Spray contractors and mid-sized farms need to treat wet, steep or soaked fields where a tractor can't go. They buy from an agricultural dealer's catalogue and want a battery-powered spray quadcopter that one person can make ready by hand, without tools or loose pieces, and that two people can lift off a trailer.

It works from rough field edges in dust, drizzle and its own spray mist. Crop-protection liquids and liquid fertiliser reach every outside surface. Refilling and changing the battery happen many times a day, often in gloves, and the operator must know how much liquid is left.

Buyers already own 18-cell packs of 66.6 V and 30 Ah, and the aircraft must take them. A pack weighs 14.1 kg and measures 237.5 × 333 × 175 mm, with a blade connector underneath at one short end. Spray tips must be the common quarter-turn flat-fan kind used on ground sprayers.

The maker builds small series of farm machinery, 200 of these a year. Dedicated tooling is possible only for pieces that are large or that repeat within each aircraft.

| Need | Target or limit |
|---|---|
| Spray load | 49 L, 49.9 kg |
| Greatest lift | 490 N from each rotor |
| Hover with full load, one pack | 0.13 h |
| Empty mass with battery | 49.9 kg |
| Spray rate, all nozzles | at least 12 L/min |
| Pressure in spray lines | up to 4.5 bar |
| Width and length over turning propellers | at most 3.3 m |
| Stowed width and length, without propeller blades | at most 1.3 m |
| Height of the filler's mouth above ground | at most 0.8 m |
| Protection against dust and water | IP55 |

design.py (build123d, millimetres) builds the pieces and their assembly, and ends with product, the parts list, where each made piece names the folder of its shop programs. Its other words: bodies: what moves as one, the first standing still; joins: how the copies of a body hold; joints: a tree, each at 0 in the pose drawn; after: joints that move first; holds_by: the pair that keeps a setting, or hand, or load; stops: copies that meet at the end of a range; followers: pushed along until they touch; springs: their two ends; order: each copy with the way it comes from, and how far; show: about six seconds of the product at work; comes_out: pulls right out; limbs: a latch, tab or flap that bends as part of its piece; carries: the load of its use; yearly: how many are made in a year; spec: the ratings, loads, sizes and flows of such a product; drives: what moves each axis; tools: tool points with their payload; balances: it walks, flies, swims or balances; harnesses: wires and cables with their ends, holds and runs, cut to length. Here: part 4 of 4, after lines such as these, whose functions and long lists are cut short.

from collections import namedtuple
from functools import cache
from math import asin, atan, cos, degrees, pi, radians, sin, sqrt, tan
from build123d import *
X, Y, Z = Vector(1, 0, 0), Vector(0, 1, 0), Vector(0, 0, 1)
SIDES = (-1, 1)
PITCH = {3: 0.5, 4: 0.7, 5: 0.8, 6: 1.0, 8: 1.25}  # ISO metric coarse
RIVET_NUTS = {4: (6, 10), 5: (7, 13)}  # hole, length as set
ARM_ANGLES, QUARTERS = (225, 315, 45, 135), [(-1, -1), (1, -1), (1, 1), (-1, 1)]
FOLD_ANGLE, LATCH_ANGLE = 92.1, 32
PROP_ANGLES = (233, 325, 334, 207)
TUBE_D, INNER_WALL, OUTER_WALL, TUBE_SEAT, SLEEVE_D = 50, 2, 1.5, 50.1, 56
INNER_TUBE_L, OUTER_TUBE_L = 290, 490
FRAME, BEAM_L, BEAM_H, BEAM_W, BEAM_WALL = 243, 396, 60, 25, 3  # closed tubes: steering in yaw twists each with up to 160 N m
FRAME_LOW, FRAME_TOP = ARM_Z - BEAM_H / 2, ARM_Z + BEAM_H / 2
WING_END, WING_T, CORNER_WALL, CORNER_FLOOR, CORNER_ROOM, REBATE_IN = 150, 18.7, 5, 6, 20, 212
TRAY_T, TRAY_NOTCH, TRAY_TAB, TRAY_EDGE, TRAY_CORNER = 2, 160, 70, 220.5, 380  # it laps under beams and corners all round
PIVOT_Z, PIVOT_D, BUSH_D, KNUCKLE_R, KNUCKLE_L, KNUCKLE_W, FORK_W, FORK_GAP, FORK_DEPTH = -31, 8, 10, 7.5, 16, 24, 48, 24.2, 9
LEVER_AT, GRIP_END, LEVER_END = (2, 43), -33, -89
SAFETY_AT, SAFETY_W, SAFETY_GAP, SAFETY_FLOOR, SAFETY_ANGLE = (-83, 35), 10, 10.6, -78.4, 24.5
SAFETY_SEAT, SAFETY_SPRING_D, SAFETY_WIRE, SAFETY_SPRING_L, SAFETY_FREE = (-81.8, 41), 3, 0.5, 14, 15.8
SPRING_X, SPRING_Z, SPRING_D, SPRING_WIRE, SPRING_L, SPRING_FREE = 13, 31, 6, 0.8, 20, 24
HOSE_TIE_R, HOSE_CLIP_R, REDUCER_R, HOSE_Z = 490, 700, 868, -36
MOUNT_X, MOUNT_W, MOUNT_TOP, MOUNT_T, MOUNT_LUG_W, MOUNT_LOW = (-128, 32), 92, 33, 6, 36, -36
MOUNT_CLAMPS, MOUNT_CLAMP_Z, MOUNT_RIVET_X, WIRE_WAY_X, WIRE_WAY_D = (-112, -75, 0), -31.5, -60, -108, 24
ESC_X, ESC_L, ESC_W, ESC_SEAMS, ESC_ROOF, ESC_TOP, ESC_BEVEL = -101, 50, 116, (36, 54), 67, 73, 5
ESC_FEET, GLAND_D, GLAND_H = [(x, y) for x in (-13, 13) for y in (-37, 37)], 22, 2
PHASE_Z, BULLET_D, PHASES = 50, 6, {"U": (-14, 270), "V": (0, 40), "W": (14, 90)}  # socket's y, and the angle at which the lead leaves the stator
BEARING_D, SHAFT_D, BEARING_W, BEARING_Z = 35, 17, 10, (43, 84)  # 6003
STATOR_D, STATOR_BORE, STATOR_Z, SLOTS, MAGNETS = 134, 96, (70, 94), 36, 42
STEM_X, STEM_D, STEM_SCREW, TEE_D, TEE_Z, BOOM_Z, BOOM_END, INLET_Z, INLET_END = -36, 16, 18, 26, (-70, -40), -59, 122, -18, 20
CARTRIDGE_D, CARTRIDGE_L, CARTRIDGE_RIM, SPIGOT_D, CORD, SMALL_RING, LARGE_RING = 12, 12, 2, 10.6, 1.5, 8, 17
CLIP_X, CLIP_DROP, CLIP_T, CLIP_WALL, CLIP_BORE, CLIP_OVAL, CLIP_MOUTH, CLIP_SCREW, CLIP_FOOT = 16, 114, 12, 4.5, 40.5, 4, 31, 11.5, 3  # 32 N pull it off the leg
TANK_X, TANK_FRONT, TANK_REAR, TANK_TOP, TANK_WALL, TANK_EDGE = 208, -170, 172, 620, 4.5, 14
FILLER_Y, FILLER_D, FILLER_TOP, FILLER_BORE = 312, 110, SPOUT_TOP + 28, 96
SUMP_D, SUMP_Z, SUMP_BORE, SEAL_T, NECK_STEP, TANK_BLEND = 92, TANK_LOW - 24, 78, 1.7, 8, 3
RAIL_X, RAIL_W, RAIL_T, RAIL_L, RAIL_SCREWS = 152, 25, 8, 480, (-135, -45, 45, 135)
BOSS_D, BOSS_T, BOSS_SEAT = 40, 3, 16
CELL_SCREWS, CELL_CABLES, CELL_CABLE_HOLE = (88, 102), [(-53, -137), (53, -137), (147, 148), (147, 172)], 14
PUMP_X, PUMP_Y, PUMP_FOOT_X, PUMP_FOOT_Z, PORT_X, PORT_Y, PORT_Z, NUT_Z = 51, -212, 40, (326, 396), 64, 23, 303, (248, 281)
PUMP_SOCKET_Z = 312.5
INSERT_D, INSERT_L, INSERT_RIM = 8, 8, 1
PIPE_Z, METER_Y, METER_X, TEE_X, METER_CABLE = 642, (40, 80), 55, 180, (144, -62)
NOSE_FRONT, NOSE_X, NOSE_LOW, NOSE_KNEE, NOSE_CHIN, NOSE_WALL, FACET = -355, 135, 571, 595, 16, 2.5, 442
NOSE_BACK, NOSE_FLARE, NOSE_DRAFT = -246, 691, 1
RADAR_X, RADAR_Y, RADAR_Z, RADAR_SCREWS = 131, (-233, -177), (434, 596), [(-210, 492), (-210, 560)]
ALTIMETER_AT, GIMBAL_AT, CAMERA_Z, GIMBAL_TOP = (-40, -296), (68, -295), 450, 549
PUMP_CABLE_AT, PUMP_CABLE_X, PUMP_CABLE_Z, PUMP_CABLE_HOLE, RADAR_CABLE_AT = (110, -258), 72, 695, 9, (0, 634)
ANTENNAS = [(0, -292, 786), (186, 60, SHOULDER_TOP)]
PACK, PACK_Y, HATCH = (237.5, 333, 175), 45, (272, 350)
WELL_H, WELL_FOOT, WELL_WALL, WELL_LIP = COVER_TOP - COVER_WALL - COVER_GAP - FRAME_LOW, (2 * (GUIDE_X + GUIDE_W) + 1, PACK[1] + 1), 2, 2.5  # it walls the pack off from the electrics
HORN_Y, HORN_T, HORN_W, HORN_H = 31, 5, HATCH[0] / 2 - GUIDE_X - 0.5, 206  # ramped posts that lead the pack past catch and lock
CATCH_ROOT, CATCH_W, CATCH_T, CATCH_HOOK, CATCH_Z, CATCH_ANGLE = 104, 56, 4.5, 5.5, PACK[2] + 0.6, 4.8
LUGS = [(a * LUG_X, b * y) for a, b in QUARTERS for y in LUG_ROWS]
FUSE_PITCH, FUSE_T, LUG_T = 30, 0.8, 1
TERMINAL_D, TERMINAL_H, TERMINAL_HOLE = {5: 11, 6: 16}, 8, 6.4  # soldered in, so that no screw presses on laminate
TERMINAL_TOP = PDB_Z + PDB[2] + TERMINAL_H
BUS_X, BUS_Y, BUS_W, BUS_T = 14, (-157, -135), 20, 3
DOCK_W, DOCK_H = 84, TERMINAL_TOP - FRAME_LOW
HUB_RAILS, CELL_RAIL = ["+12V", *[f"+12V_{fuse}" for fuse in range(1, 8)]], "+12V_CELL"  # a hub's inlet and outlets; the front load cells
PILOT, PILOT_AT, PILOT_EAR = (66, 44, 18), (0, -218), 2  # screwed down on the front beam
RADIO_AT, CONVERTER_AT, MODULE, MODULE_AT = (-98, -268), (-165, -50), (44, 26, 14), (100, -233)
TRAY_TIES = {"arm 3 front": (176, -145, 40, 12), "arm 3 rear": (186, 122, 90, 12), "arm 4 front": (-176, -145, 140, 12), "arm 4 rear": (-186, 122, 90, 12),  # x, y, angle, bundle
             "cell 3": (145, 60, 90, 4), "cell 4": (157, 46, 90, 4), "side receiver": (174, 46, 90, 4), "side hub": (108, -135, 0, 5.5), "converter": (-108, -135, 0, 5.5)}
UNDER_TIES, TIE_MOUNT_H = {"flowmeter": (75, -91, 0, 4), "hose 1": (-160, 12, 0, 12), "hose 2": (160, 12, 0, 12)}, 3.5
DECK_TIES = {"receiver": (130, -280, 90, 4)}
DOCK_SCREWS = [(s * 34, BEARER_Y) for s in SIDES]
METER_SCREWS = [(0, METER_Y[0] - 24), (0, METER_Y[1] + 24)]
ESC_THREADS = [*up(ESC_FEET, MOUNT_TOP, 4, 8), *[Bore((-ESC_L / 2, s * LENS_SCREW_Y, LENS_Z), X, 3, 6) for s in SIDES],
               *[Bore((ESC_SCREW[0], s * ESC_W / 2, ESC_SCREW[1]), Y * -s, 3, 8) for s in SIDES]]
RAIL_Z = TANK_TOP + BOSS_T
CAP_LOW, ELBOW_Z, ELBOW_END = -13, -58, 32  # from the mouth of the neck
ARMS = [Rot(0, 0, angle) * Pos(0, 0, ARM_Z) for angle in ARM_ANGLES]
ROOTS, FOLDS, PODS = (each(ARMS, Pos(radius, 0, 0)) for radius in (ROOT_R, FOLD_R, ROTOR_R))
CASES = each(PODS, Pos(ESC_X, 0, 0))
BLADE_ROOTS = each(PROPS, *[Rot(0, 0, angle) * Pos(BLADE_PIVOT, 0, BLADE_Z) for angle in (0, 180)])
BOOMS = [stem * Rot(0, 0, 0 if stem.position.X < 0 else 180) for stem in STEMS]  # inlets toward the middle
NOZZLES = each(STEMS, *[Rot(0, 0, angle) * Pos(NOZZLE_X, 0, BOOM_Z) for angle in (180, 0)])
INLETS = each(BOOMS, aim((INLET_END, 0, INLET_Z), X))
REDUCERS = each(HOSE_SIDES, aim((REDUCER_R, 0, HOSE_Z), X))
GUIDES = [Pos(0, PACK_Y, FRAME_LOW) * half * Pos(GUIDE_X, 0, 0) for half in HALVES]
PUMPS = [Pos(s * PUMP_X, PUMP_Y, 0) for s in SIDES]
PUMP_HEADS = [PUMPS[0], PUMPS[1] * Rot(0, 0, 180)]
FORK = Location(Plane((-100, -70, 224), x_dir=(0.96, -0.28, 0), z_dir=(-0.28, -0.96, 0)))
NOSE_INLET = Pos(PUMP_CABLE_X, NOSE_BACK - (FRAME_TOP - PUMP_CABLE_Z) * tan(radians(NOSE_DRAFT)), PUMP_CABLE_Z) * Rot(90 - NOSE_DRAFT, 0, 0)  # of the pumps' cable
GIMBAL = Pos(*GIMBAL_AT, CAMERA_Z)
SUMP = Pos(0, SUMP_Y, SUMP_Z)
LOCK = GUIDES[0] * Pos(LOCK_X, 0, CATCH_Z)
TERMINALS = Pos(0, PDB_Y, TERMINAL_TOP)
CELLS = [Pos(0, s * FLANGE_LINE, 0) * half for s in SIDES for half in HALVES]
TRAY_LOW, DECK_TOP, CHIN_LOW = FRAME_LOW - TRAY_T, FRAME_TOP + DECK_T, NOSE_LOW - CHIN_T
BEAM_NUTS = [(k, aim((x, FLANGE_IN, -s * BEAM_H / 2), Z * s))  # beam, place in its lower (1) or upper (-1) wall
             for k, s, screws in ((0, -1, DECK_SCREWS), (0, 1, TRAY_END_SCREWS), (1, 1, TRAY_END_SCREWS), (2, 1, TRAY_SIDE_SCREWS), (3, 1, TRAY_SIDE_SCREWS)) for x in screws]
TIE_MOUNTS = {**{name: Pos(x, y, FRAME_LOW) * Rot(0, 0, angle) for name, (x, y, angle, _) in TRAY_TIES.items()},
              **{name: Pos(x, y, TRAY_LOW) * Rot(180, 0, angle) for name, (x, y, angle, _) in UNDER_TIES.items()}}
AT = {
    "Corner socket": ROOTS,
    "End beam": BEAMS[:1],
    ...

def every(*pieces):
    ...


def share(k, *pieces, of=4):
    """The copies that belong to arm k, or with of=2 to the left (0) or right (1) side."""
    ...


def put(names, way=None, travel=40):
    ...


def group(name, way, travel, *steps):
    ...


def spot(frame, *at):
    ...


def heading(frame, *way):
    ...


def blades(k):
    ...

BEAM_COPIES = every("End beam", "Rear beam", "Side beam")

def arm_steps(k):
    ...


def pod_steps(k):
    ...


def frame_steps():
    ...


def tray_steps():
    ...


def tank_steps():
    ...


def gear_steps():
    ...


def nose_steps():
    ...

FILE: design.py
ORDER = [*frame_steps(), *tray_steps(), *nose_steps(), put("Radar-1", Y, 60), *[put(share(k, "Radar screw", of=2), X * s) for k, s in enumerate(SIDES)], *tank_steps(), *gear_steps(),
         *[step for k in range(4) for step in (*group(f"arm {k + 1}", heading(ARMS[k], 1, 0, 0), 90, *arm_steps(k)), put(share(k, "Root rivet"), Z),
                                             put(share(k, "Root screw"), heading(ARMS[k], 0, 1, 0)), *pod_steps(k))],
         put(every("Cover seal", "Hatch seal"), Z, 160), *group("cover", Z, 160, put("Top cover-1"), put(every("Antenna"), Z), put(every("Antenna nut"), -Z)), put(every("Thumb screw"), Z), put("Battery-1", Z, 220),
         put("Battery lock-1", Z), put("Lock spring-1", Z), put("Lock nut-1", -X, 10), put("Lock screw-1", Z)]


# Wires and hoses
# 66.6 V, 180 A in a loaded hover: battery (switch, 400 A slow fuse, precharge) - dock - bus bars - power board.
#   An 80 A fuse and bolted lugs for each arm, 45 A and 130 A for seconds: the controller's leads - controller - three plugged phase leads - stator.
#   The sensorless controllers hold the windings to 151 A (32 N m) and report current and temperature; there are no brakes.
#   Ceramic 3.15 A fuses that break 1.5 kA: J16, the driver in each pump; J15, converter; J9, power module.
# 12 V for flight: power module - autopilot, which also reads the pack's voltage there. Its second inlet, from the front hub, is the standby.
# 12 V for the rest, limited to 5 A: converter - power board - 1 A fuse for the front load cells, and two hubs with a 1.5 A fuse for each outlet.
#   A hub's inlet is a JST XA and its outlets are JST XH of one pin-out, so that the feed can't be plugged in behind an outlet's fuse.
# Throttle: one screened, opto-isolated PWM and telemetry lead from the autopilot to each controller. The pumps take PWM through optocouplers on the power board.
# Two CAN buses at 250 kbit/s, each terminated in the autopilot and on its hub, with stubs under 0.6 m. Front: radar, height radar, gimbal, front receiver.
#   Side: the battery's data contacts, load cells, flowmeter, side receiver.
# Lock: the autopilot starts with all throttles blocked; a receiver's safety button, over CAN, frees or blocks them and is read only while the motors stand still.
# Stop: the radio's kill command, on its own serial lead, makes the autopilot cut all throttles; the battery's switch cuts all.

BUS = [("+12V", "red"), ("GND", "black"), ("CANH", "yellow"), ("CANL", "green")]
VIDEO = [("TXP", "orange"), ("TXN", "white"), ("RXP", "green"), ("RXN", "blue")]
ARM_AMPS, PHASE_AMPS, PUMP_AMPS, HEAVY, CABLE_D, HOSE_D = 45, 62, 1.8, "8 mm2 silicone", 3.9, 12  # 16 N m take 75 A in the windings, 62 A rms a lead
THIN, FEED = {"kind": "4x0.14 twisted cable", "d": CABLE_D}, {"kind": "4x0.34 twisted cable", "d": 5.2}
PAIR, SIGNAL = {"kind": "2x0.34 twisted cable", "d": 4.4}, {"kind": "3x0.14 screened cable", "d": 4}
WORLD = Location()


def socket(board, reference, **more):
    return {"board": board, "ref": reference, "keyed": "label", **more}


def end(copy, by, frame, at, out, **more):
    return {"on": copy, "by": by, "at": spot(frame, *at), "out": list(heading(frame, *out)), **more}


def hold(frame, at, along, **by):
    return {**by, "at": spot(frame, *at), "along": list(heading(frame, *along))}


def tie(name, **more):
    """A cable tie through a pair of slots in the deck, or through a mount on the tray."""
    x, y, angle, d = (TRAY_TIES | UNDER_TIES | DECK_TIES)[name]
    if name in DECK_TIES:
        return hold(Pos(x, y, DECK_TOP) * Rot(0, 0, angle), (0, 0, d / 2), X, tie="Deck-1", **more)
    return hold(TIE_MOUNTS[name], (0, 0, TIE_MOUNT_H + d / 2), X, tie=f"Tie mount-{list(TIE_MOUNTS).index(name) + 1}", **more)


def pilot_port(x, pins, top=False, **more):
    """A socket in the autopilot's back or top."""
    at, out = ((x, -10, PILOT[2]), Z) if top else ((x, PILOT[1] / 2, PILOT[2] / 2), Y)
    return end("Autopilot-1", f"JST GH {pins}", AT["Autopilot"][0], at, out, row=list(X), keyed="label", **more)


def arm_harness(k):
    """The controller's own leads, threaded through the arm on the bench; lugs and plug are connected inside the frame."""
    n, (a, b), later = k + 1, QUARTERS[k], share(k, "Root screw")[0]
    high = 63 - 6 * b
    wall = PACK_Y - WELL_WALL - (WELL_FOOT[1] + (HATCH[1] - WELL_FOOT[1]) * high / WELL_H) / 2
    holds = {"root": hold(ROOTS[k], (-CORNER_WALL / 2, 0, 0), X, by=f"Root grommet-{n}", after=later),
             "well": hold(WORLD, (a * 85, wall - SIGNAL["d"] / 2, FRAME_LOW + high), X, by="tape", on="Battery well-1", after=later)}
    inboard = [["feed", 126, "root"], ["return", 122, "root"], ["throttle", 100, "well", 175, "root"]]
    if b > 0:
        holds |= {"front": tie(f"arm {n} front", after=later), "rear": tie(f"arm {n} rear", after=later)}
        inboard = [["feed", 79, "front"], ["return", 75, "front"], ["throttle", 110, "well", 115, "front"],
                   {"via": ["front", 280, [a * 203, -95, 666], [a * 203, -10, 666], "rear", 105, [a * 186, 148, 668], "root"], "cover": "braid"}]
    slack = [spot(FOLDS[k], x, 0, z) for x, z in ((-200, 16), (-100, -16), (0, 0), (100, -16), (200, 16), (310, -14))]
    lugs = {name: end(copy, "ring M5", TERMINALS, (*at, z), (X * a).rotate(Axis.Z, 20 * a * (b > 0)), row=list(Z), after=later)
            for name, copy, z, at in zip(("feed", "return"), (f"Arm fuse-{n}", f"Lug terminal-{2 * n}"), (FUSE_T, 0), LUGS[2 * k:])}
    gland = PODS[k] * Pos(WIRE_WAY_X, 0, MOUNT_TOP - GLAND_H)
    pins = {str(pin): spot(gland, x, y, 0) for pin, (x, y) in enumerate([(1.5, -3.2), (1.5, 3.2), (-3, -1), (-3, 0), (-3, 1)], 1)}
    return {"name": f"Arm {n}", "after": f"Speed controller-{n}", "holds": holds,
            "ends": {**lugs, "throttle": pilot_port(a * (20 - 6 * b), 3, after=later), "pod": end(f"Speed controller-{n}", "lead", gland, (0, 0, 0), -Z, pins=pins)},
            "runs": [*inboard, {"via": ["root", 746, *slack, "pod"], "cover": "braid"}],
            "wires": [["VBAT", "feed.1", "pod.1", f"{HEAVY} red", ARM_AMPS], ["GND", "return.1", "pod.2", f"{HEAVY} black", ARM_AMPS]],
            "cables": [{**SIGNAL, "from": "throttle", "to": "pod",
                        "cores": [[f"{net}{n}", str(pin), str(pin + 2), colour, 0.02] for pin, (net, colour) in enumerate([("PWM", "white"), ("STATUS", "yellow"), ("RETURN", "black")], 1)]}]}


def phase_wire(k, phase):
    """One of the stator's own leads, plugged in while the motor is held over its mount."""
    n, (y, angle) = k + 1, PHASES[phase]
    past_carrier = spot(PODS[k], -28, 2.4 * y, PHASE_Z) if y else spot(PODS[k], -8, 27, PHASE_Z)
    return {"name": f"Phase {n}{phase}", "after": f"Speed controller-{n}",
            "ends": {"plug": end(f"Speed controller-{n}", "bullet", CASES[k], (ESC_L / 2, y, PHASE_Z), X, amps=100, mm2=8),
                     "coil": end(f"Stator-{n}", "lead", PODS[k] * Rot(0, 0, angle), (58, 0, STATOR_Z[0] - 4), -Z)},
            "runs": [["plug", 108 if y else 135, past_carrier, "coil"]], "wires": [[phase, "plug.1", "coil.1", f"{HEAVY} black", PHASE_AMPS]]}


def cable(name, after, source, unit, amps, *way, cores=BUS, size=THIN, **holds):
    """A bus cable takes its plus from the fused rail of its socket."""
    if cores is BUS and "on" in unit:
        cores = [(CELL_RAIL if source["board"] == "Power board-1" else HUB_RAILS[int(source["ref"][1:]) - 1], "red"), *cores[1:]]
    return {"name": name, "after": after, "ends": {"a": source, "b": unit}, "holds": holds, "runs": [["a", *way, "b"]],
            "cables": [{**size, "from": "a", "to": "b", "cores": [[net, str(pin), str(pin), colour, amps if pin < 3 else 0.02] for pin, (net, colour) in enumerate(cores, 1)]}]}


def cell_cable(k):
    n, a, (x, y) = k + 1, SIDES[k % 2], CELL_CABLES[k]
    name, later, lead = f"Load cell {n}", "Tray screw-1", end(f"Load cell-{n}", "lead", CELLS[k], (81, 0, 638), -X)
    holds = {"grommet": hold(WORLD, (x, y, FRAME_LOW - TRAY_T / 2), Z, by=f"Cell grommet-{n}")}
    if k < 2:
        return cable(name, later, socket("Power board-1", f"J{k + 11}", fitted_in_place=True), lead, 0.05,
                     145, [a * 42, -195, 708], [a * 53, -155, 706], "grommet", 124, [x, -165, 636], [x, -205, 638], **holds)
    holds["tray"], below = tie(f"cell {n}"), [145, [110, 180, 636], [66, 208, 638]]
    if a < 0:
        holds["under"], below = hold(WORLD, (0, 207, TRAY_LOW - CABLE_D / 2), X, by="tape", on="Battery tray-1"), [175, [110, 158, 636], "under", 90]
    first, second = ((125, 110), (100, 145))[k - 2]
    return cable(name, later, socket("Hub board-2", f"J{n}", fitted_in_place=True), lead, 0.05,
                 first, [TRAY_TIES[f"cell {n}"][0] + 4, -12 + 8 * a, 692], "tray", second, [x + 5 + 5 * a, y - 28, 674], "grommet", *below, **holds)


def nose_cables():
    hub, deck, radio_side, gimbal_top = "Hub board-1", "Deck screw-1", RADIO_AT[0] + 28, GIMBAL_TOP - CAMERA_Z

    def plug(copy, at, out, row, pins=4):
        return end(copy, f"JST GH {pins}", WORLD, at, out, row=list(row), keyed="label")

    def receiver(k):
        return plug(f"Antenna-{k + 1}", Vector(ANTENNAS[k]) - Z * 12, -Z, X)

    def wall(x):
        return hold(WORLD, (x, NOSE_BACK - 5.6, 660), Z, by="tape", on="Nose-1")

    def module_port(x, pins):
        return plug("Power module-1", (MODULE_AT[0] + x, MODULE_AT[1], DECK_TOP + MODULE[2]), Z, Y, pins)

    return [cable("Front hub", deck, socket("Power board-1", "J13"), socket(hub, "J1"), 2.5, 165, [-53, -208, 740], [-40, -230, 772], cores=BUS[:2], size=PAIR),
            cable("Module feed", deck, socket("Power board-1", "J9"), end("Power module-1", "lead", AT["Power module"][0], (14, 0, MODULE[2]), Z), 0.1,
                  120, [84, -209, 735], [98, -221, 753], cores=[("VMODULE", "orange"), BUS[1]], size=PAIR),
            cable("Flight supply", deck, module_port(-14, 6), pilot_port(20, 6, top=True), 0.25, 95, [53, -230, 760],
                  cores=[("+12V_FLIGHT", "red"), BUS[1], ("VSENSE", "white"), ("SENSE_RETURN", "blue")]),
            cable("Autopilot", deck, socket(hub, "J6"), pilot_port(-4, 4, top=True), 0.25, 85, [-6, -251, 764]),
            cable("Radio link", deck, plug("Radio-1", (radio_side - 5, -256, DECK_TOP + 20), Z, Y, 3), pilot_port(-22, 3, top=True), 0.02, 85, [-50, -242, 760],
                  cores=[("TX", "yellow"), ("RX", "green"), BUS[1]], size={"kind": "3x0.14 twisted cable", "d": 3.5}),
            cable("Side bus", deck, socket("Power board-1", "J7"), pilot_port(0, 5), 0.02, 70, [0, -172, 712],
                  cores=[*BUS[1:], ("PUMP1", "white"), ("PUMP2", "blue")], size={"kind": "5x0.14 twisted cable", "d": 4.2}),
            cable("Radio", deck, socket(hub, "J5"), plug("Radio-1", (radio_side - 5, -284, DECK_TOP + 20), Z, Y), 0.7, 80, [-48, -279, 760]),
            cable("Radar", "Radar screw-3", socket(hub, "J4"), end("Radar-1", "lead", WORLD, (RADAR_CABLE_AT[0], -212, RADAR_Z[1]), Z), 0.8,
                  365, [55, -258, 758], [100, -275, 725], [95, -290, 660], [15, -275, 636], [RADAR_CABLE_AT[0], NOSE_BACK, RADAR_CABLE_AT[1]]),
            cable("Altimeter", deck, socket(hub, "J7"), end("Altimeter-1", "lead", WORLD, (*ALTIMETER_AT, CHIN_LOW), Z), 0.2,
                  325, [40, -286, 760], [76, -292, 720], [40, -305, 660], [-25, -300, 620]),
            cable("Gimbal", "@nose", socket(hub, "J8", after=deck), end("Gimbal base-1", "lead", GIMBAL, (3, 0, gimbal_top), Z), 0.5,
                  165, [52, -276, 755], [82, -278, 720], "wall", 128, wall=wall(52)),
            cable("Video", "@nose", plug("Radio-1", (radio_side, -286, 726), X, Y, 5) | {"after": deck}, end("Gimbal base-1", "lead", GIMBAL, (-3, 0, gimbal_top), Z), 0.02,
                  70, "deck", 165, [52, -294, 726], [73, -288, 712], "wall", 128, cores=VIDEO, deck=hold(WORLD, (0, -295, DECK_TOP + CABLE_D / 2), X, by="tape", on="Deck-1", after=deck), wall=wall(40)),
            cable("Front receiver", deck, socket(hub, "J3"), receiver(0), 0.1, 185, [30, -245, 768], [112, -250, 742], "deck", 215, [100, -316, 735], [25, -304, 746], deck=tie("receiver")),
            cable("Side receiver", "@tray", socket("Hub board-2", "J8"), receiver(1), 0.1, 100, [180, -4, 692], "tray", 240, [174, 100, 690], tray=tie("side receiver"))]


def tray_cables():
    converter = [("VCONV", "orange", 0.8), ("GND", "black", 0.8), ("+12V", "red", 3.5), ("GND", "black", 3.5)]
    return [cable("Side hub", "Hub board-2", socket("Power board-1", "J14"), socket("Hub board-2", "J1"), 0.5, 110, [66, -146, 700], "tray", 125, [146, -120, 678], [157, -90, 696],
                  size=FEED, tray=tie("side hub")),
            cable("Flowmeter", "Flowmeter screw-1", socket("Hub board-2", "J5", fitted_in_place=True), end("Flowmeter-1", "lead", WORLD, (20, 10, PIPE_Z), -Y), 0.2,
                  115, [166, -60, 708], "grommet", 90, "tray", 135, tray=tie("flowmeter"), grommet=hold(WORLD, (*METER_CABLE, FRAME_LOW - TRAY_T / 2), Z, by="Cell grommet-5")),
            cable("Battery data", "Hub board-2", socket("Power board-1", "J8"), end("Battery dock-1", "lead", WORLD, (33, BUS_Y[1], TERMINAL_TOP), Z), 0.02,
                  75, [33, -154, 698], cores=BUS[2:], size={"kind": "2x0.14 twisted cable", "d": 3.4}),
            {"name": "Converter", "after": "Hub board-2", "holds": {"tray": tie("converter")},
             "runs": [{"via": ["a", 100, [-64, -146, 700], "tray", 95, [-155, -125, 664], "b"], "cover": "braid"}],
             "ends": {"a": socket("Power board-1", "J15"), "b": end("Converter-1", "lead", Pos(*CONVERTER_AT, FRAME_LOW), (0, -37, 10), -Y, row=[1, 0, 0])},
             "wires": [[net, f"a.{pin}", f"b.{pin}", f"AWG20 silicone {colour}", amps] for pin, (net, colour, amps) in enumerate(converter, 1)]}]


def pump_harness():
    pumps = {"Left": -1, "Right": 1}
    return {"name": "Pumps", "after": "Hanger screw-1",
            "ends": {"board": socket("Power board-1", "J16", fitted_in_place=True),
                     **{side: end(f"{side} pump-1", "M12 4", WORLD, (s * 62, TANK_FRONT - 1, PUMP_SOCKET_Z), -Z, keyed="label") for side, s in pumps.items()}},
            "holds": {"inlet": hold(NOSE_INLET, (0, 0, NOSE_WALL / 2), Z, by="Nose grommet-2"), "nose": hold(WORLD, (*PUMP_CABLE_AT, NOSE_LOW + 1), Z, by="Nose grommet-1"),
                      "radar": hold(WORLD, (112, RADAR_Y[0] - 6, 455), Z, by="tape", on="Radar-1"), "fork": hold(WORLD, (8, -168, 232), Z)},
            "runs": [{"via": ["board", 106, [46, -186, 700], [70, -202, 696], "inlet", 157, [92, -275, 670], "nose", 121, "radar", 450, [114, -252, 356], [121, -258, 269], [101, -245, 187], [54, -215, 166],
                              "fork"], "cover": "sleeve"},
                     *[{"via": ["fork", 105, [s * 22, -160, 256], [s * 46, -162, 246], side], "cover": "sleeve"} for side, s in pumps.items()]],
            "wires": [[net, f"board.{4 * k + pin}", f"{side}.{pin}", f"AWG24 silicone {colour}", PUMP_AMPS if pin % 2 else 0.02] for k, side in enumerate(pumps)
                      for pin, (net, colour) in enumerate([(f"VPUMP{k + 1}", "brown"), (f"SPEED{k + 1}", "white"), ("GND", "blue"), (f"SPEED_RETURN{k + 1}", "black")], 1)]}


def fitting(copy, frame, at, out, **more):
    return end(copy, "fitting", frame, at, out, **more)


def hose(name, after, inlet, outlet, *way, d=HOSE_D, **holds):
    return {"name": name, "after": after, "ends": {"a": inlet, "b": outlet}, "holds": holds, "runs": [["a", *way, "b"]], "cables": [{"kind": "grey PU hose", "d": d, "from": "a", "to": "b"}]}


def tank_hoses():
    later = "Hose fork-1"

    def port(k, s):
        return fitting(f"{('Left', 'Right')[k]} pump-1", PUMP_HEADS[k], (s * PORT_X, PORT_Y, NUT_Z[0] + 9), -Z, after=later)

    def meter(s, y):
        return fitting("Flowmeter-1", WORLD, (s * METER_X, y, PIPE_Z), X * s)

    loops = [[735, [-127, -185, 195], [-186, -170, 161], [-242, -140, 218], [-253, -110, 293], [-244, -60, 404]], [688, [131, -218, 208], [174, -170, 192], [212, -120, 244], [219, -80, 332]]]
    return [hose("Sump hose", later, fitting("Sump elbow-1", SUMP, (0, ELBOW_END, ELBOW_Z), Y), fitting(later, FORK, (0, 0, -52), -Z), 272, [-12, 124, 174], [-60, 124, 204], [-76, 50, 220]),
            hose("Left suction hose", later, fitting(later, FORK, (11, 0, -3), Z), port(0, 1), 240, [-95, -125, 205], [-57, -165, 185], [-5, -186, 200]),
            hose("Right suction hose", later, fitting(later, FORK, (-11, 0, -3), Z), port(1, 1), 295, [-116, -135, 200], [-70, -195, 165], [-20, -230, 195]),
            *[hose(f"Pressure hose {k + 1}", "Flowmeter screw-1", port(k, -1), meter(s, METER_Y[0]), *loops[k], [s * 232, -15, 590], "tray", 110, tray=tie(f"hose {k + 1}"))
              for k, s in enumerate(SIDES)],
            *[hose(f"Meter hose {k + 1}", "Flowmeter-1", meter(s, METER_Y[1]), fitting(f"Hose tee-{k + 1}", AT["Hose tee"][k], (-30, 0, 0), -X), 95) for k, s in enumerate(SIDES)]]


def arm_hoses(k):
    """The hose passes beside the fold pin, where folding hardly changes its length."""
    n, (a, b), arm, side, later = k + 1, QUARTERS[k], ARMS[k], (-1) ** k, f"Cable tie-{k + 1}"
    return [hose(f"Arm hose {n}", "@tray", fitting(f"Hose tee-{SIDES.index(a) + 1}", WORLD, (a * TEE_X, METER_Y[1] + b * 30, PIPE_Z), Y * b),
                 fitting(f"Reducer-{n}", REDUCERS[k], (0, 0, 3), -Z, after=later), *([505, [a * 178, 0, 629]] if b < 0 else [345]),
                 [a * 175, b * 205, 629], [a * 185, b * 255, 628], [a * 230, b * 294, 650], "tie", 396, spot(FOLDS[k], 0, side * 42, -22), spot(arm, 740, side * 34, -24),
                 tie=hold(arm, (HOSE_TIE_R, side * 27, -16), X, tie=f"Inner tube-{n}", after=later)),
            hose(f"Nozzle hose {n}", later, fitting(f"Reducer small collar-{n}", REDUCERS[k], (0, 0, 57), Z), fitting(f"Hose cartridge-{n}", INLETS[k], (0, 0, CARTRIDGE_RIM), Z), 118, d=8)]


HARNESSES = [*[harness for k in range(4) for harness in (arm_harness(k), *[phase_wire(k, phase) for phase in PHASES], cell_cable(k), *arm_hoses(k))],
             *nose_cables(), *tray_cables(), pump_harness(), *tank_hoses()]


# The product

ALUMINIUM, HARD_ALUMINIUM, STAINLESS, ACETAL = "aluminium 6061-T6", "aluminium 7075-T6", "stainless steel 303", "acetal (POM)"
CARBON = "phenolic laminate"
ANODISED, POWDER, BLACK, BLUE, BRIGHT = "#2e2e2e anodised", "#262626 paint", "#242424 plastic", "#0f6fbe plastic", "stainless steel"
MOTOR = "frameless outrunner motor kit 134 x 24, 36N42P, 45 rpm/V, 66.6 V 7.5 kW"
CONTROLLER = ("potted sensorless speed controller for 18 cells, 80 A, 160 A for 3 s, with current limit, stall and heat cut-backs, "
              "opto-isolated PWM input and telemetry, lamp, supply leads and three sealed 6 mm phase sockets")
PUMP = "diaphragm pump with brushless motor, driver with PWM input and M12 socket (250 V), 66.6 V 120 W, 7.6 L/min, 4.5 bar"
GIMBAL_CAMERA = "three-axis gimbal with brushless servo motors, encoders and 1080p camera, 12 V 6 W"
NOZZLE = "plug-in nozzle body with FKM seals, quarter-turn cap and 110-04 flat-fan tip"
DRIP_VALVE = "plug-in anti-drip diaphragm valve, 0.7 bar, with FKM O-rings and bleed knob"
REDUCER, HOSE_FORK = "push-in reducer, 12 to 8 mm hose", "push-in Y for 12 mm hose"
HOOPS = (1, 2, 2, 1)  # under arms 1 to 4


def made(folder, material, finish, **more):
    return {"folder": folder, "material": material, "finish": finish, **more}


def bought(name, finish, grams, material, **more):
    return {"bought": name, "finish": finish, "grams": grams, "material": material, **more}


def steel(name):
    return {"bought": name, "finish": BRIGHT, "material": "stainless steel 304"}


def carbon_tube(wall, length):
    """Its supplier cuts and drills it."""
    return bought(f"roll-wrapped carbon-epoxy tube {TUBE_D} x {wall} x {length}", "#2e2e2e plastic", round(1.55e-3 * pi * (TUBE_D - wall) * wall * length), "carbon fibre")


def carbon_blade(hand):
    return bought(f"folding propeller blade 56 x 20 inch {hand}, carbon-epoxy on a foam core, one of a balanced pair", BLACK, 250, "carbon fibre")


def thread(male, d, pitch, at, way, length):
    return {"male": male, "d": d, "pitch": pitch, "from": list(at), "to": list(Vector(at) + way * length)}


def nuts(d, places, way, depth):
    return [thread(False, d, PITCH[d], at, way, depth) for at in places]


def blind_nut(d):
    return bought(f"knurled blind rivet nut M{d}, flush head", BRIGHT, d - 3, "stainless steel 304", set=True, threads=nuts(d, [(0, 0, BEAM_WALL + 1)], Z, RIVET_NUTS[d][1] - BEAM_WALL - 1))


def solder_terminal(d, amps, grams):
    return bought(f"tinned solder-in power terminal M{d}, {amps} A", "tin", grams, "brass C360", threads=nuts(d, [(0, 0, 0)], -Z, TERMINAL_H - 0.5))


def sprung_screw(d, length):
    return bought(f"button screw M{d} x {length} with captive conical spring washer (DIN 6796)", BRIGHT, d - 2, "stainless steel 304",
                  threads=[thread(True, d, PITCH[d], (0, 0, 0), -Z, length - d / 4)])


def pump_ports(y):
    return [thread(True, 18, 1.5, (s * PORT_X, y, NUT_Z[1]), -Z, 20) for s in SIDES]


def hinge(name, on, at, axis, **more):
    return {"name": name, "type": "hinge", "on": on, "moves": name, "at": list(at), "axis": list(axis), **more}


def arm_bodies(k):
    n = k + 1
    return {f"fold {n}": share(k, "Outer hinge", "Outer tube", "Outer clamp screw", "Outer rivet", "Fold pin", "Fold pin screw", "Latch spring", "Hose clip", "Hose clip rivet",
                               "Reducer", "Reducer collar", "Reducer small collar", "Cable tie", "Motor mount", "Mount clamp screw", "Wire bush", "Pod guard", "Guard screw",
                               "Speed controller", "Controller foot screw", "Controller screw", "Lamp cover", "Lamp screw", "Stator carrier", "Motor screw", "Stator", "Bearing outer", "Nozzle plate", "Nozzle plate screw",
                               "Stowage clip", "Clip screw", "Spray bar", "Spray bar screw", "Drip valve", "Valve seal", "Valve inlet seal", "Hose cartridge",
                               "Nozzle body", "Nozzle seal", "Nozzle cap", "Nozzle tip", "Nozzle screw"),
            f"latch {n}": share(k, "Latch lever", "Latch pin", "Latch clip", "Latch roller", "Safety spring", "Safety rivet"),
            f"safety {n}": share(k, "Safety catch"),
            f"rotor {n}": share(k, "Bell", "Magnet ring", "Motor shaft", "Bearing inner", "Bearing spacer", "End washer", "End screw", "Propeller hub", "Hub screw", "Blade bush",
                                "Blade shim", "Thrust washer", "Disc spring", "Blade clamp", "Blade screw"),
            **{f"blade {n}{side}": [name] for side, name in zip("ab", blades(k))}}


def stowed(k):
    """The turn that lays propeller k across its arm."""
    return ((ARM_ANGLES[k] - PROP_ANGLES[k]) % 180 - 90) * (-1) ** k


def arm_joints(k):
    n, side = k + 1, heading(ARMS[k], 0, 1, 0)
    return [hinge(f"fold {n}", "frame", spot(FOLDS[k], 0, 0, PIVOT_Z), side, range=[0, FOLD_ANGLE], after={f"latch {n}": LATCH_ANGLE, f"rotor {n}": stowed(k)},
                  holds_by=[f"Latch roller-{n}", f"Inner hinge-{n}"]),
            hinge(f"latch {n}", f"fold {n}", spot(FOLDS[k], LEVER_AT[0], 0, LEVER_AT[1]), side, range=[0, LATCH_ANGLE], after={f"safety {n}": SAFETY_ANGLE},
                  holds_by=[f"Safety catch-{n}", f"Inner hinge-{n}"]),
            hinge(f"safety {n}", f"latch {n}", AT["Safety catch"][k].position, side, range=[0, SAFETY_ANGLE]),
            hinge(f"rotor {n}", f"fold {n}", spot(PODS[k], 0, 0, BEARING_Z[1]), Z * (-1) ** k),
            *[hinge(f"blade {n}{'ab'[i]}", f"rotor {n}", BLADE_ROOTS[2 * k + i].position, Z, range=[-108, 116] if k % 2 else [-116, 108], holds_by=[share(k, "Blade shim")[2 * i + 1], name])
              for i, name in enumerate(blades(k))]]


def clip_jaw(k, i):
    """One of a stowage clip's jaws, which the leg spreads as it snaps in."""
    s, clip, root = SIDES[i], AT["Stowage clip"][k], 9
    height = CLIP_OVAL + sqrt(((CLIP_BORE + CLIP_WALL) / 2) ** 2 - root ** 2) - CLIP_DROP
    return {"name": f"jaw {k + 1}{'ab'[i]}", "of": f"Stowage clip-{k + 1}", "at": spot(clip, 0, s * root, height), "axis": list(heading(clip, s, 0, 0)), "range": [0, 8],
            "box": [[x, y, z - CLIP_DROP] for x, y, z in zip((-CLIP_T, CLIP_T), sorted((s * root, s * CLIP_BORE)), (-CLIP_BORE, CLIP_BORE))]}


def arm_joins(k):
    n = k + 1
    pairs = {"clamp": [("Inner tube", "Corner socket"), ("Inner tube", "Inner hinge"), ("Outer tube", "Outer hinge"), ("Outer tube", "Motor mount")],
             "press": [("Fold bush", "Inner hinge"), ("Bearing outer", "Stator carrier"), ("Motor shaft", "Bell"), ("Hose cartridge", "Spray bar")],
             "stake": [("Root rivet", "Inner tube"), ("Inner rivet", "Inner tube"), ("Outer rivet", "Outer tube"), ("Hose clip rivet", "Outer tube"), ("Hose clip rivet", "Hose clip")],
             "tie": [("Cable tie", "Outer tube"), ("Cable tie", "Reducer")],
             "glue": [("Stator", "Stator carrier"), ("Magnet ring", "Bell"),  # retaining compound for 180 C
                      ("Wire bush", "Motor mount"),  # sealant
                      ("End screw", "Motor shaft"), ("Hub screw", "Bell"), ("Blade screw", "Propeller hub"), ("Motor screw", "Stator carrier"),
                      ("Fold pin screw", "Fold pin"), ("Controller foot screw", "Speed controller")]}  # threadlocker, which all other screws in tapped metal get too
    return [*[[name, f"{b}-{n}", how] for how in pairs for a, b in pairs[how] for name in share(k, a)], [f"Skid hoop-{HOOPS[k]}", f"Leg socket-{n}", "clamp"]]


def all_arms(joint, value):
    return {f"{joint} {k + 1}": value for k in range(4)}


BEARING = steel("BEARING 6003") | {"material": "stainless steel 440C"}  # hardened rings and balls, two lip seals (2RS), greased for life
BLIND_RIVET = bought("blind rivet 4 x 8 (ISO 15983)", BRIGHT, 1, "stainless steel 304", set=True)

product = {
    "name": "Spray quadcopter, 49 L",
    "yearly": 200,
    "pieces": {
        "Corner socket": made("corner_socket", ALUMINIUM, ANODISED),
        "End beam": made("end_beam", ALUMINIUM, ANODISED),
        "Rear beam": made("rear_beam", ALUMINIUM, ANODISED),
        "Side beam": made("side_beam", ALUMINIUM, ANODISED),
        "Beam screw": steel("ISO7380 M6x12"),
        "Beam dowel": steel("ISO2338 8x60"),
        "Beam nut": blind_nut(4),
        "Root grommet": bought("slit cable grommet 20 x 12 for a 5 mm wall", "black rubber", 2, "rubber EPDM"),
        "Root screw": steel("ISO4762 M4x16"),
        "Root rivet": BLIND_RIVET,
        "Handle strut": made("handle_strut", ALUMINIUM, POWDER),
        "Handle": made("handle", ALUMINIUM, POWDER),
        "Handle plug": bought("ribbed plug for 25 x 1.5 tube", BLACK, 2, "LDPE"),
        "Strut screw": steel("ISO7380 M5x12"),
        "Leg socket": made("leg_socket", ALUMINIUM, ANODISED),
        "Leg clamp screw": steel("ISO4762 M4x16"),
        "Leg screw": steel("ISO4762 M6x16"),
        "Skid hoop": made("skid_hoop", "aluminium 6063-T6", POWDER),
        "Leg clip": bought("self-adhesive snap clip for 12 mm hose", BLACK, 2, "PA6"),
        "Crossbar stub": made("crossbar_stub", ALUMINIUM, POWDER),
        "Crossbar": made("crossbar", ALUMINIUM, ANODISED),
        "Crossbar screw": steel("ISO7380 M4x25"),
        "Crossbar nut": steel("ISO10511 M4"),
        "Inner tube": carbon_tube(INNER_WALL, INNER_TUBE_L),
        "Inner hinge": made("inner_hinge", HARD_ALUMINIUM, ANODISED),
        "Inner clamp screw": steel("ISO4762 M4x16"),
        "Inner rivet": BLIND_RIVET,
        "Fold bush": bought("plain bush 8 x 10 x 12, PTFE-lined (ISO 3547)", "bronze", 2, "phosphor bronze"),
        "Fold pin": made("fold_pin", "stainless steel 420", BRIGHT),
        "Fold pin screw": steel("ISO7380 M5x10"),
        "Outer hinge": made("outer_hinge", HARD_ALUMINIUM, ANODISED),
        "Outer tube": carbon_tube(OUTER_WALL, OUTER_TUBE_L),
        "Outer clamp screw": steel("ISO4762 M4x16"),
        "Outer rivet": BLIND_RIVET,
        "Latch lever": made("latch_lever", ALUMINIUM, ANODISED),
        "Latch pin": made("latch_pin", "stainless steel 420", BRIGHT),
        "Latch clip": steel("DIN6799 4"),
        "Latch spring": made("latch_spring", "stainless steel 304", BRIGHT),
        "Latch roller": made("latch_roller", "stainless steel 420", BRIGHT),
        "Safety catch": made("safety_catch", "PA12", BLACK),
        "Safety spring": made("safety_spring", "stainless steel 304", BRIGHT),
        "Safety rivet": steel("RIVET 4x18"),
        "Hose clip": bought("snap clip for 12 mm hose", BLACK, 2, "PA6"),
        "Hose clip rivet": BLIND_RIVET,
        "Reducer": bought(REDUCER, BLACK, 16, "PBT-GF30"),
        "Reducer collar": bought(REDUCER, BLUE, 1, ACETAL),
        "Reducer small collar": bought(REDUCER, BLUE, 1, ACETAL),
        "Cable tie": bought("cable tie 3.6 x 250", BLACK, 1, "PA6", flexible=True),
        "Motor mount": made("motor_mount", ALUMINIUM, ANODISED),
        "Mount clamp screw": steel("ISO4762 M4x30"),
        "Wire bush": bought("rubber sleeve 24 x 22 x 11", "black rubber", 1, "rubber CR"),
        "Pod guard": made("pod_guard", "foam", "#2c2c2c plastic"),
        "Guard screw": steel("ISO7380 M3x35"),
        "Speed controller": bought(CONTROLLER, ANODISED, 340, ALUMINIUM, threads=[thread(False, b.d, PITCH[b.d], b.at, b.way, b.depth) for b in ESC_THREADS]),
        "Controller foot screw": steel("ISO7380 M4x12"),
        "Controller screw": bought(CONTROLLER, BRIGHT, 0.5, "stainless steel 304", threads=[thread(True, 3, PITCH[3], (0, 0, 0), -Z, 6)]),
        "Lamp cover": bought(CONTROLLER, "#9a9a9a frosted plastic", 6, "PC"),
        "Lamp screw": bought(CONTROLLER, BRIGHT, 0.7, "stainless steel 304", threads=[thread(True, 3, PITCH[3], (0, 0, 0), -Z, 10)]),
        "Stator carrier": made("stator_carrier", ALUMINIUM, ANODISED),
        "Motor screw": steel("ISO4762 M6x16"),
        "Stator": bought(MOTOR, "copper", 1150, "electrical steel M270-35A"),
        "Bearing outer": BEARING,
        "Bearing inner": BEARING,
        "Bearing spacer": made("bearing_spacer", ALUMINIUM, "aluminium"),
        "Motor shaft": made("motor_shaft", "stainless steel 420", BRIGHT),
        "End washer": made("end_washer", STAINLESS, BRIGHT),
        "End screw": steel("ISO7380 M8x16"),
        "Bell": made("bell", ALUMINIUM, ANODISED),
        "Magnet ring": bought(MOTOR, "#3a3a3a paint", 610, "mild steel S235"),
        "Propeller hub": made("propeller_hub", HARD_ALUMINIUM, ANODISED),
        "Hub screw": steel("ISO4762 M6x25"),
        "Blade bush": made("blade_bush", STAINLESS, BRIGHT),
        "Blade shim": made("blade_shim", ACETAL, BLACK),
        "Thrust washer": bought("thrust washer 18 x 38 x 1", BRIGHT, 7, "stainless spring steel 301"),
        "Disc spring": bought("disc spring 35.5 x 18.3 x 0.9 (DIN 2093 C)", BRIGHT, 5.1, "stainless spring steel 301", flexible=True),
        "Blade CCW": carbon_blade("CCW"),
        "Blade CW": carbon_blade("CW"),

        "Blade clamp": made("blade_clamp", HARD_ALUMINIUM, ANODISED),
        "Blade screw": steel("ISO4762 M8x35"),
        "Nozzle plate": made("nozzle_plate", ALUMINIUM, ANODISED),
        "Nozzle plate screw": steel("ISO7380 M4x12"),
        "Stowage clip": made("stowage_clip", ACETAL, BLACK),
        "Clip screw": steel("ISO7380 M4x8"),
        "Spray bar": made("spray_bar", "PA6-GF30", BLACK),
        "Spray bar screw": steel("ISO7380 M4x8"),
        "Drip valve": bought(DRIP_VALVE, BLACK, 24, ACETAL),
        "Valve seal": bought(DRIP_VALVE, "black rubber", 0.2, "rubber FKM"),
        "Valve inlet seal": bought(DRIP_VALVE, "black rubber", 0.1, "rubber FKM"),
        "Hose cartridge": bought("barbed push-in cartridge with FKM seal, for 8 mm hose", BLACK, 2, ACETAL),
        "Nozzle body": bought(NOZZLE, BLACK, 8, ACETAL),
        "Nozzle seal": bought(NOZZLE, "black rubber", 0.1, "rubber FKM"),
        "Nozzle cap": bought(NOZZLE, BLUE, 7, ACETAL),
        "Nozzle tip": bought(NOZZLE, "#707070 plastic", 2, ACETAL),
        "Nozzle screw": steel("TAPPING 2.9x9.5"),
        "Battery tray": made("battery_tray", ALUMINIUM, ANODISED),
        "Battery bearer": made("battery_bearer", ALUMINIUM, ANODISED),
        "Bearer screw": steel("ISO7380 M4x12"),
        "Tray screw": steel("ISO7380 M4x12"),
        "Short tray screw": steel("ISO7380 M4x8"),
        "Battery well": made("battery_well", "ASA", BLACK),
        "Plain guide": made("plain_guide", "PA12", BLACK),
        "Locking guide": made("locking_guide", "PA12", BLACK),
        "Guide screw": steel("TAPPING 3.9x13"),
        "Tie mount": bought("self-adhesive cable tie mount 12.5 x 12.5", BLACK, 0.3, "PA6"),
        "Battery lock": made("battery_lock", ALUMINIUM, ANODISED),
        "Lock spring": bought("disc spring 10 x 5.2 x 0.4 (DIN 2093 B)", BRIGHT, 0.2, "stainless spring steel 301", flexible=True),
        "Lock screw": steel("ISO7380 M5x30"),
        "Lock nut": steel("ISO7040 M5"),
        "Battery dock": bought("potted battery blade connector 100 V 400 A (600 A for 10 s) with precharge and data contacts", BLACK, 110, "PBT-GF30 V0",
                               threads=[*nuts(6, [(s * BUS_X, BUS_Y[1], DOCK_H) for s in SIDES], -Z, 9), *nuts(4, [(*p, 0) for p in DOCK_SCREWS], Z, 10)]),
        "Battery": bought("smart lithium-polymer battery pack 18S 66.6 V 30 Ah, with protection, thermistors, switch and 400 A fuse", "#303030 plastic", 14100, "PC V0"),
        "Power board": made("power_board", "FR4", "green"),
        "Lug terminal": solder_terminal(5, 130, 6),
        "Main terminal": solder_terminal(6, 250, 12),
        "Arm fuse": bought("bolt-down fuse 80 A slow, 125 V DC, breaks 2.5 kA", BLACK, 5, "copper"),
        "Fuse screw": sprung_screw(5, 8),
        "Lug screw": sprung_screw(5, 8),
        "Long spacer": bought("nylon spacer M3 x 8", "white plastic", 0.2, "PA6"),
        "Hub board": made("hub_board", "FR4", "green"),
        "Short spacer": bought("nylon spacer M3 x 6", "white plastic", 0.2, "PA6"),
        "Board screw": steel("ISO7380 M3x16"),
        "Power board screw": steel("ISO4762 M3x20"),
        "Board nut": steel("ISO10511 M3"),
        "Bus bar": made("bus_bar", "copper", "tin"),
        "Dock terminal screw": sprung_screw(6, 10),
        "Board terminal screw": sprung_screw(6, 10),
        "Converter": bought("potted DC-DC converter 36-90 V to 12 V 5 A", "aluminium", 120, ALUMINIUM),
        "Flowmeter": bought("two-channel magnetic flowmeter 10 L/min, 12 V, CAN, for 12 mm hose", BLACK, 170, "PP",
                            threads=nuts(4, [(*p, TRAY_LOW) for p in METER_SCREWS], -Z, 10)),
        "Flowmeter screw": steel("ISO7380 M4x8"),
        "Hose tee": bought("push-in tee for 12 mm hose", BLACK, 26, "PBT-GF30"),
        "Load cell": bought("weighing module 50 kg, 12 V, CAN", "aluminium", 75, ALUMINIUM, threads=nuts(6, [(RAIL_X, 0, RAIL_Z + RAIL_T)], Z, 15)),
        "Load cell screw": steel("ISO4762 M5x35"),
        "Load cell nut": blind_nut(5),
        "Cell grommet": bought("slit cable grommet 14 x 4 for a 2 mm wall", "black rubber", 1, "rubber EPDM"),
        "Tank": made("tank", "HDPE", "#b4b4b4 plastic"),
        "Filler neck": bought("spin-weld tank neck 110 x 4", "#b4b4b4 plastic", 65, "HDPE", threads=[thread(True, FILLER_D, 4, (0, 0, 8), Z, 19)]),
        "Sump neck": bought("spin-weld tank neck 92 x 4", "#b4b4b4 plastic", 45, "HDPE", threads=[thread(True, SUMP_D, 4, (0, 0, 5), Z, 18)]),
        "Tank insert": bought("flanged self-tapping insert M5 x 8 for plastics", "brass", 2.5, "brass C360",
                              threads=[*nuts(5, [(0, 0, INSERT_RIM)], -Z, INSERT_RIM + INSERT_L), thread(True, INSERT_D, -1, (0, 0, 0), -Z, INSERT_L)]),
        "Tank boss": bought("blind spin-weld boss 40 with M5 insert", "#b4b4b4 plastic", 8, "HDPE", threads=nuts(5, [(0, 0, BOSS_T)], -Z, 10)),
        "Tank rail": made("tank_rail", ALUMINIUM, ANODISED),
        "Rail screw": steel("ISO7380 M5x16"),
        "Hanger screw": steel("ISO4762 M6x20"),
        "Strainer": bought("tank basket strainer 90 x 70, 30 mesh", BLACK, 40, "PP"),
        "Filler gasket": made("filler_gasket", "rubber FKM", "black rubber"),
        "Filler cap": bought("vented tank cap 110 x 4 with FKM duckbill, 20 L/min of air", BLACK, 95, "PP", threads=[thread(False, FILLER_D, 4, (0, 0, -20), Z, 20)]),
        "Sump gasket": made("sump_gasket", "rubber FKM", "black rubber"),
        "Sump cap": bought("tank outlet cap 92 x 4 with 50-mesh filter and G1/2 port", BLACK, 110, "PP",
                           threads=[thread(False, SUMP_D, 4, (0, 0, 0), Z, 19), thread(False, 21, 1.814, (0, 0, CAP_LOW), Z, 11)]),
        "Sump nut": bought("sealing back nut G1/2", BRIGHT, 30, "stainless steel 316", threads=[thread(False, 21, 1.814, (0, 0, 0), Z, 6)]),
        "Sump elbow": bought("push-in elbow G1/2 for 12 mm hose", BLACK, 22, "PP", threads=[thread(True, 21, 1.814, (0, 0, -3), -Z, 19)]),
        "Left pump": bought(PUMP, BLACK, 320, "PA6-GF30", threads=pump_ports(PORT_Y)),
        "Right pump": bought(PUMP, BLACK, 320, "PA6-GF30", threads=pump_ports(-PORT_Y)),
        "Pump rotor": bought(PUMP, "steel", 70, "mild steel S235"),
        "Hose nut": bought("compression nut M18 x 1.5 for 12 mm hose", "#c8c8c8 plastic", 6, "PP", threads=[thread(False, 18, 1.5, (0, 0, NUT_Z[1]), -Z, 20)]),
        "Pump screw": steel("ISO7380 M5x12"),
        "Hose fork": bought(HOSE_FORK, "#c8c8c8 plastic", 24, "PBT-GF30"),
        "Fork collar": bought(HOSE_FORK, BLUE, 1, ACETAL),
        "Nose": made("nose", "ASA", "#969696 plastic"),
        "Nose seal": bought("self-adhesive EPDM foam strip 3 x 4", "#808080 plastic", 2, "foam"),
        "Nose screw": steel("ISO7380 M4x16"),
        "Nose nut": steel("ISO10511 M4"),
        "Nose insert": {"bought": "INSERT M4x6"},
        "Chin plate screw": steel("ISO7380 M4x8"),
        "Radar cradle": made("radar_cradle", "aluminium 5052-H32", "#969696 paint"),
        "Nose grommet": bought("cable grommet 9 x 5 for a 2.5 mm wall", "black rubber", 1, "rubber EPDM"),
        "Radar grommet": bought("slit cable grommet 16 x 4 for a 2.5 mm wall", "black rubber", 1, "rubber EPDM"),
        "Chin grommet": bought("slit cable grommet 18 x 10 for a 5.5 mm wall", "black rubber", 2, "rubber EPDM"),
        "Beam grommet": bought("cable grommet 9 x 5 for a 3 mm wall", "black rubber", 1, "rubber EPDM"),
        "Radar": bought("wide-angle obstacle radar, 12 V 10 W, CAN", "#909090 plastic", 650, "PC",
                        threads=[t for s in SIDES for t in nuts(4, [(s * RADAR_X, y, z) for y, z in RADAR_SCREWS], X * -s, 10)]),
        "Radar screw": steel("ISO7380 M4x12"),
        "Chin plate": made("chin_plate", ALUMINIUM, ANODISED),
        "Altimeter": bought("height radar, 12 V 2 W, CAN", BLACK, 95, "PC", threads=nuts(3, [(-28, 0, 0), (28, 0, 0)], -Z, 8)),
        "Damper": bought("rubber bobbin mount 16 x 19, M3", "black rubber", 5, "rubber EPDM",
                         threads=[*nuts(3, [(0, 0, 0)], Z, 7), *nuts(3, [(0, 0, CHIN_LOW - GIMBAL_TOP)], -Z, 7)]),
        "Chin screw": steel("ISO7380 M3x8"),
        "Gimbal base": bought(GIMBAL_CAMERA, BLACK, 55, ALUMINIUM),
        "Gimbal yaw arm": bought(GIMBAL_CAMERA, BLACK, 55, ALUMINIUM),
        "Gimbal roll arm": bought(GIMBAL_CAMERA, BLACK, 45, ALUMINIUM),
        "Camera": bought(GIMBAL_CAMERA, "#3a3a3a plastic", 85, ALUMINIUM),
        "Deck": made("deck", CARBON, BLACK),
        "Deck screw": steel("ISO7380 M4x12"),
        "Autopilot": bought("flight controller with three IMUs on built-in dampers, two barometers, two supply inlets, two CAN buses and PWM outputs, 12 V 3 W", BLACK, 90, ALUMINIUM),
        "Autopilot screw": steel("ISO7380 M4x16"),
        "Power module": bought("flight controller power module, DC-DC converter 36-90 V to 12 V 1 A with pack voltage output", BLACK, 30, ALUMINIUM),
        "Radio": bought("2.4 GHz data and video radio with fan and two aerials, 12 V 8 W", BLACK, 110, ALUMINIUM),
        "Cover pillar": made("cover_pillar", ALUMINIUM, ANODISED),
        "Cover seal": bought("self-adhesive EPDM foam tape 5 x 2", "#808080 plastic", 3, "foam"),
        "Hatch seal": bought("self-adhesive EPDM foam tape 5 x 2, 1.25 m", "#808080 plastic", 2, "foam"),
        "Top cover": made("top_cover", "ASA", "#969696 plastic"),
        "Thumb screw": bought("knurled thumb screw M4 x 10, 20 across", BLACK, 5, "stainless steel 304", threads=[thread(True, 4, PITCH[4], (0, 0, 0), -Z, 10)]),
        "Antenna": bought("RTK satellite receiver with antenna and sealed safety button, 12 V 1 W, CAN, M16 stud", "#3a3a3a plastic", 70, "ASA", threads=[thread(True, 16, 1.5, (0, 0, 0), -Z, 12)]),
        "Antenna nut": steel("ISO4035 M16x1.5"),
    },
    "bodies": {"frame": ["End beam-1"], **{name: copies for k in range(4) for name, copies in arm_bodies(k).items()},
               "gimbal yaw": ["Gimbal yaw arm-1"], "gimbal roll": ["Gimbal roll arm-1"], "gimbal pitch": ["Camera-1"], "pump 1": ["Pump rotor-1"], "pump 2": ["Pump rotor-2"],
               "battery": ["Battery-1"], "battery lock": ["Battery lock-1"]},
    "joins": [*[join for k in range(4) for join in arm_joins(k)],
              *[[strut, f"Handle-{k + 1}", "weld"] for k in range(2) for strut in share(k, "Handle strut", of=2)],
              *[[f"Crossbar stub-{n}", f"Skid hoop-{n}", "weld"] for n in (1, 2)], *[[name, "Tank-1", "weld"] for name in every("Filler neck", "Sump neck", "Tank boss")],
              *[[name, "Nose-1", "press"] for name in every("Nose insert")], *[[name, "Power board-1", "solder"] for name in every("Lug terminal", "Main terminal")],
              *[[name, beam, "press"] for k, beam in enumerate(BEAM_COPIES) for name in share(k, "Beam dowel")],
              *[[name, "Battery tray-1", "glue"] for name in every("Tie mount")], ["Leg clip-1", "Skid hoop-1", "glue"],
              ["Battery well-1", "Battery tray-1", "glue"],  # sealant; the same bead runs round the dock and round the tray's rim
              *[[name, BEAM_COPIES[k], "stake"] for name, (k, _) in zip(every("Beam nut"), BEAM_NUTS)],
              *[[name, BEAM_COPIES[k], "stake"] for k in range(2) for name in share(k, "Load cell nut", of=2)],
              *[[plug, f"Handle-{k + 1}", "press"] for k in range(2) for plug in share(k, "Handle plug", of=2)],
              ["Power module-1", "Deck-1", "glue"], ["Radio-1", "Deck-1", "glue"], ["Converter-1", "Battery tray-1", "glue"],
              ["Hatch seal-1", "Battery well-1", "glue"], ["Nose seal-1", "End beam-1", "glue"], ["Cover seal-1", "Rear beam-1", "glue"]],  # foam tape; the seal sticks all round the frame
    "joints": [*[joint for k in range(4) for joint in arm_joints(k)],
               hinge("gimbal yaw", "frame", spot(GIMBAL, 0, 0, 75), Z, range=[-90, 90]),
               hinge("gimbal roll", "gimbal yaw", spot(GIMBAL, 0, 45, 0), Y, range=[-40, 40]),
               hinge("gimbal pitch", "gimbal roll", spot(GIMBAL, -38, 0, 0), X, range=[-25, 90]),
               *[hinge(f"pump {k + 1}", "frame", spot(PUMPS[k], 0, 0, 350), Z) for k in range(2)],
               hinge("battery lock", "frame", LOCK.position, Z, holds_by=["Lock spring-1", "Battery lock-1"]),
               {"name": "battery", "type": "slide", "on": "frame", "moves": "battery", "at": [0, PACK_Y, FRAME_LOW], "axis": [0, 0, 1], "range": [0, 220], "comes_out": True,
                "holds_by": "hand", "after": {"catch": CATCH_ANGLE, "battery lock": 90}}],
    "stops": [{"joint": f"fold {n}", "at": 0, "between": [f"Outer hinge-{n}", f"Inner hinge-{n}"]} for n in range(1, 5)],
    "limbs": [{"name": "catch", "of": "Locking guide-1", "box": [[-HORN_W, -CATCH_W / 2 - 1, CATCH_ROOT + 1], [HORN_W, CATCH_W / 2 + 1, HORN_H]], "at": spot(GUIDES[1], CATCH_T / 2, 0, CATCH_ROOT + 1),
               "axis": [0, 1, 0], "range": [0, CATCH_ANGLE]}, *[clip_jaw(k, i) for k in range(4) for i in range(2)]],
    "followers": [{"joint": f"jaw {k + 1}{side}", "between": [f"jaw {k + 1}{side}", f"Skid hoop-{HOOPS[k]}"], "toward": -1} for k in range(4) for side in "ab"],
    "springs": [*[{"copy": f"Safety spring-{k + 1}", "from": [f"safety {k + 1}", spot(at, 0, 0, 0)], "to": [f"latch {k + 1}", spot(at, 0, 0, SAFETY_SPRING_L)]}
                  for k, at in enumerate(AT["Safety spring"])],
                *[{"copy": f"Latch spring-{k + 1}", "from": [f"fold {k + 1}", spot(FOLDS[k], SPRING_X, 0, SPRING_Z)],
                   "to": [f"latch {k + 1}", spot(FOLDS[k], SPRING_X, 0, SPRING_Z + SPRING_L)]} for k in range(4)]],
    "drives": [*[{"joint": f"rotor {n}", "by": [f"Stator-{n}", f"Magnet ring-{n}"], "rated": 16, "peak": 32, "speed": 15000} for n in range(1, 5)],
               *[{"joint": f"pump {n}", "by": [f"{side} pump-1", f"Pump rotor-{n}"], "rated": 0.3, "peak": 0.5, "speed": 21000} for n, side in ((1, "Left"), (2, "Right"))],
               *[{"joint": f"gimbal {axis}", "by": by, "rated": 0.05, "peak": 0.1, "speed": 120} for axis, by in
                 (("yaw", ["Gimbal base-1", "Gimbal yaw arm-1"]), ("roll", ["Gimbal yaw arm-1", "Gimbal roll arm-1"]), ("pitch", ["Gimbal roll arm-1", "Camera-1"]))]],
    "tools": [{"on": "Tank-1", "at": [0, 0, 450], "payload_kg": 49.9}],
    "balances": True,
    "carries": [{"on": every("Tank rail"), "newtons": 490}],
    "harnesses": HARNESSES,
    "order": ORDER,
    "show": [{"move": {**all_arms("rotor", 720), "gimbal pitch": 60}, "seconds": 1.2},
             {"move": {**all_arms("rotor", 2520), "pump 1": 2880, "pump 2": 2880, "gimbal yaw": 50, "gimbal roll": 20}, "seconds": 1.8, "steady": True},
             {"move": {**{f"rotor {k + 1}": 2880 + stowed(k) for k in range(4)}, "gimbal pitch": 0, "gimbal yaw": 0, "gimbal roll": 0}, "seconds": 1},
             {"move": all_arms("safety", SAFETY_ANGLE), "seconds": 0.3},
             {"move": all_arms("latch", LATCH_ANGLE), "seconds": 0.6},
             {"move": all_arms("fold", FOLD_ANGLE), "seconds": 1.6}],
    "spec": {"grams": 49900, "volts": 66.6, "watts": 12000, "ip": 55, "run_hours": 0.13,
             "loads": [*[{"on": hub, "newtons": 490, "way": [0, 0, 1]} for hub in every("Propeller hub")], *[{"in": bar, "bar": 4.5} for bar in every("Spray bar")]],
             "flows": [{"of": "water", "bar": 0.05, "in": [0, 0, 300], "out": spot(SUMP, 0, ELBOW_END - 3, ELBOW_Z), "bore": 7},
                       *[{"of": "water", "bar": 4.5, "in": spot(BOOMS[0], INLET_END - 2, 0, INLET_Z), "out": spot(nozzle, 0, 0, -40), "bore": 3} for nozzle in NOZZLES[:2]]]},
}
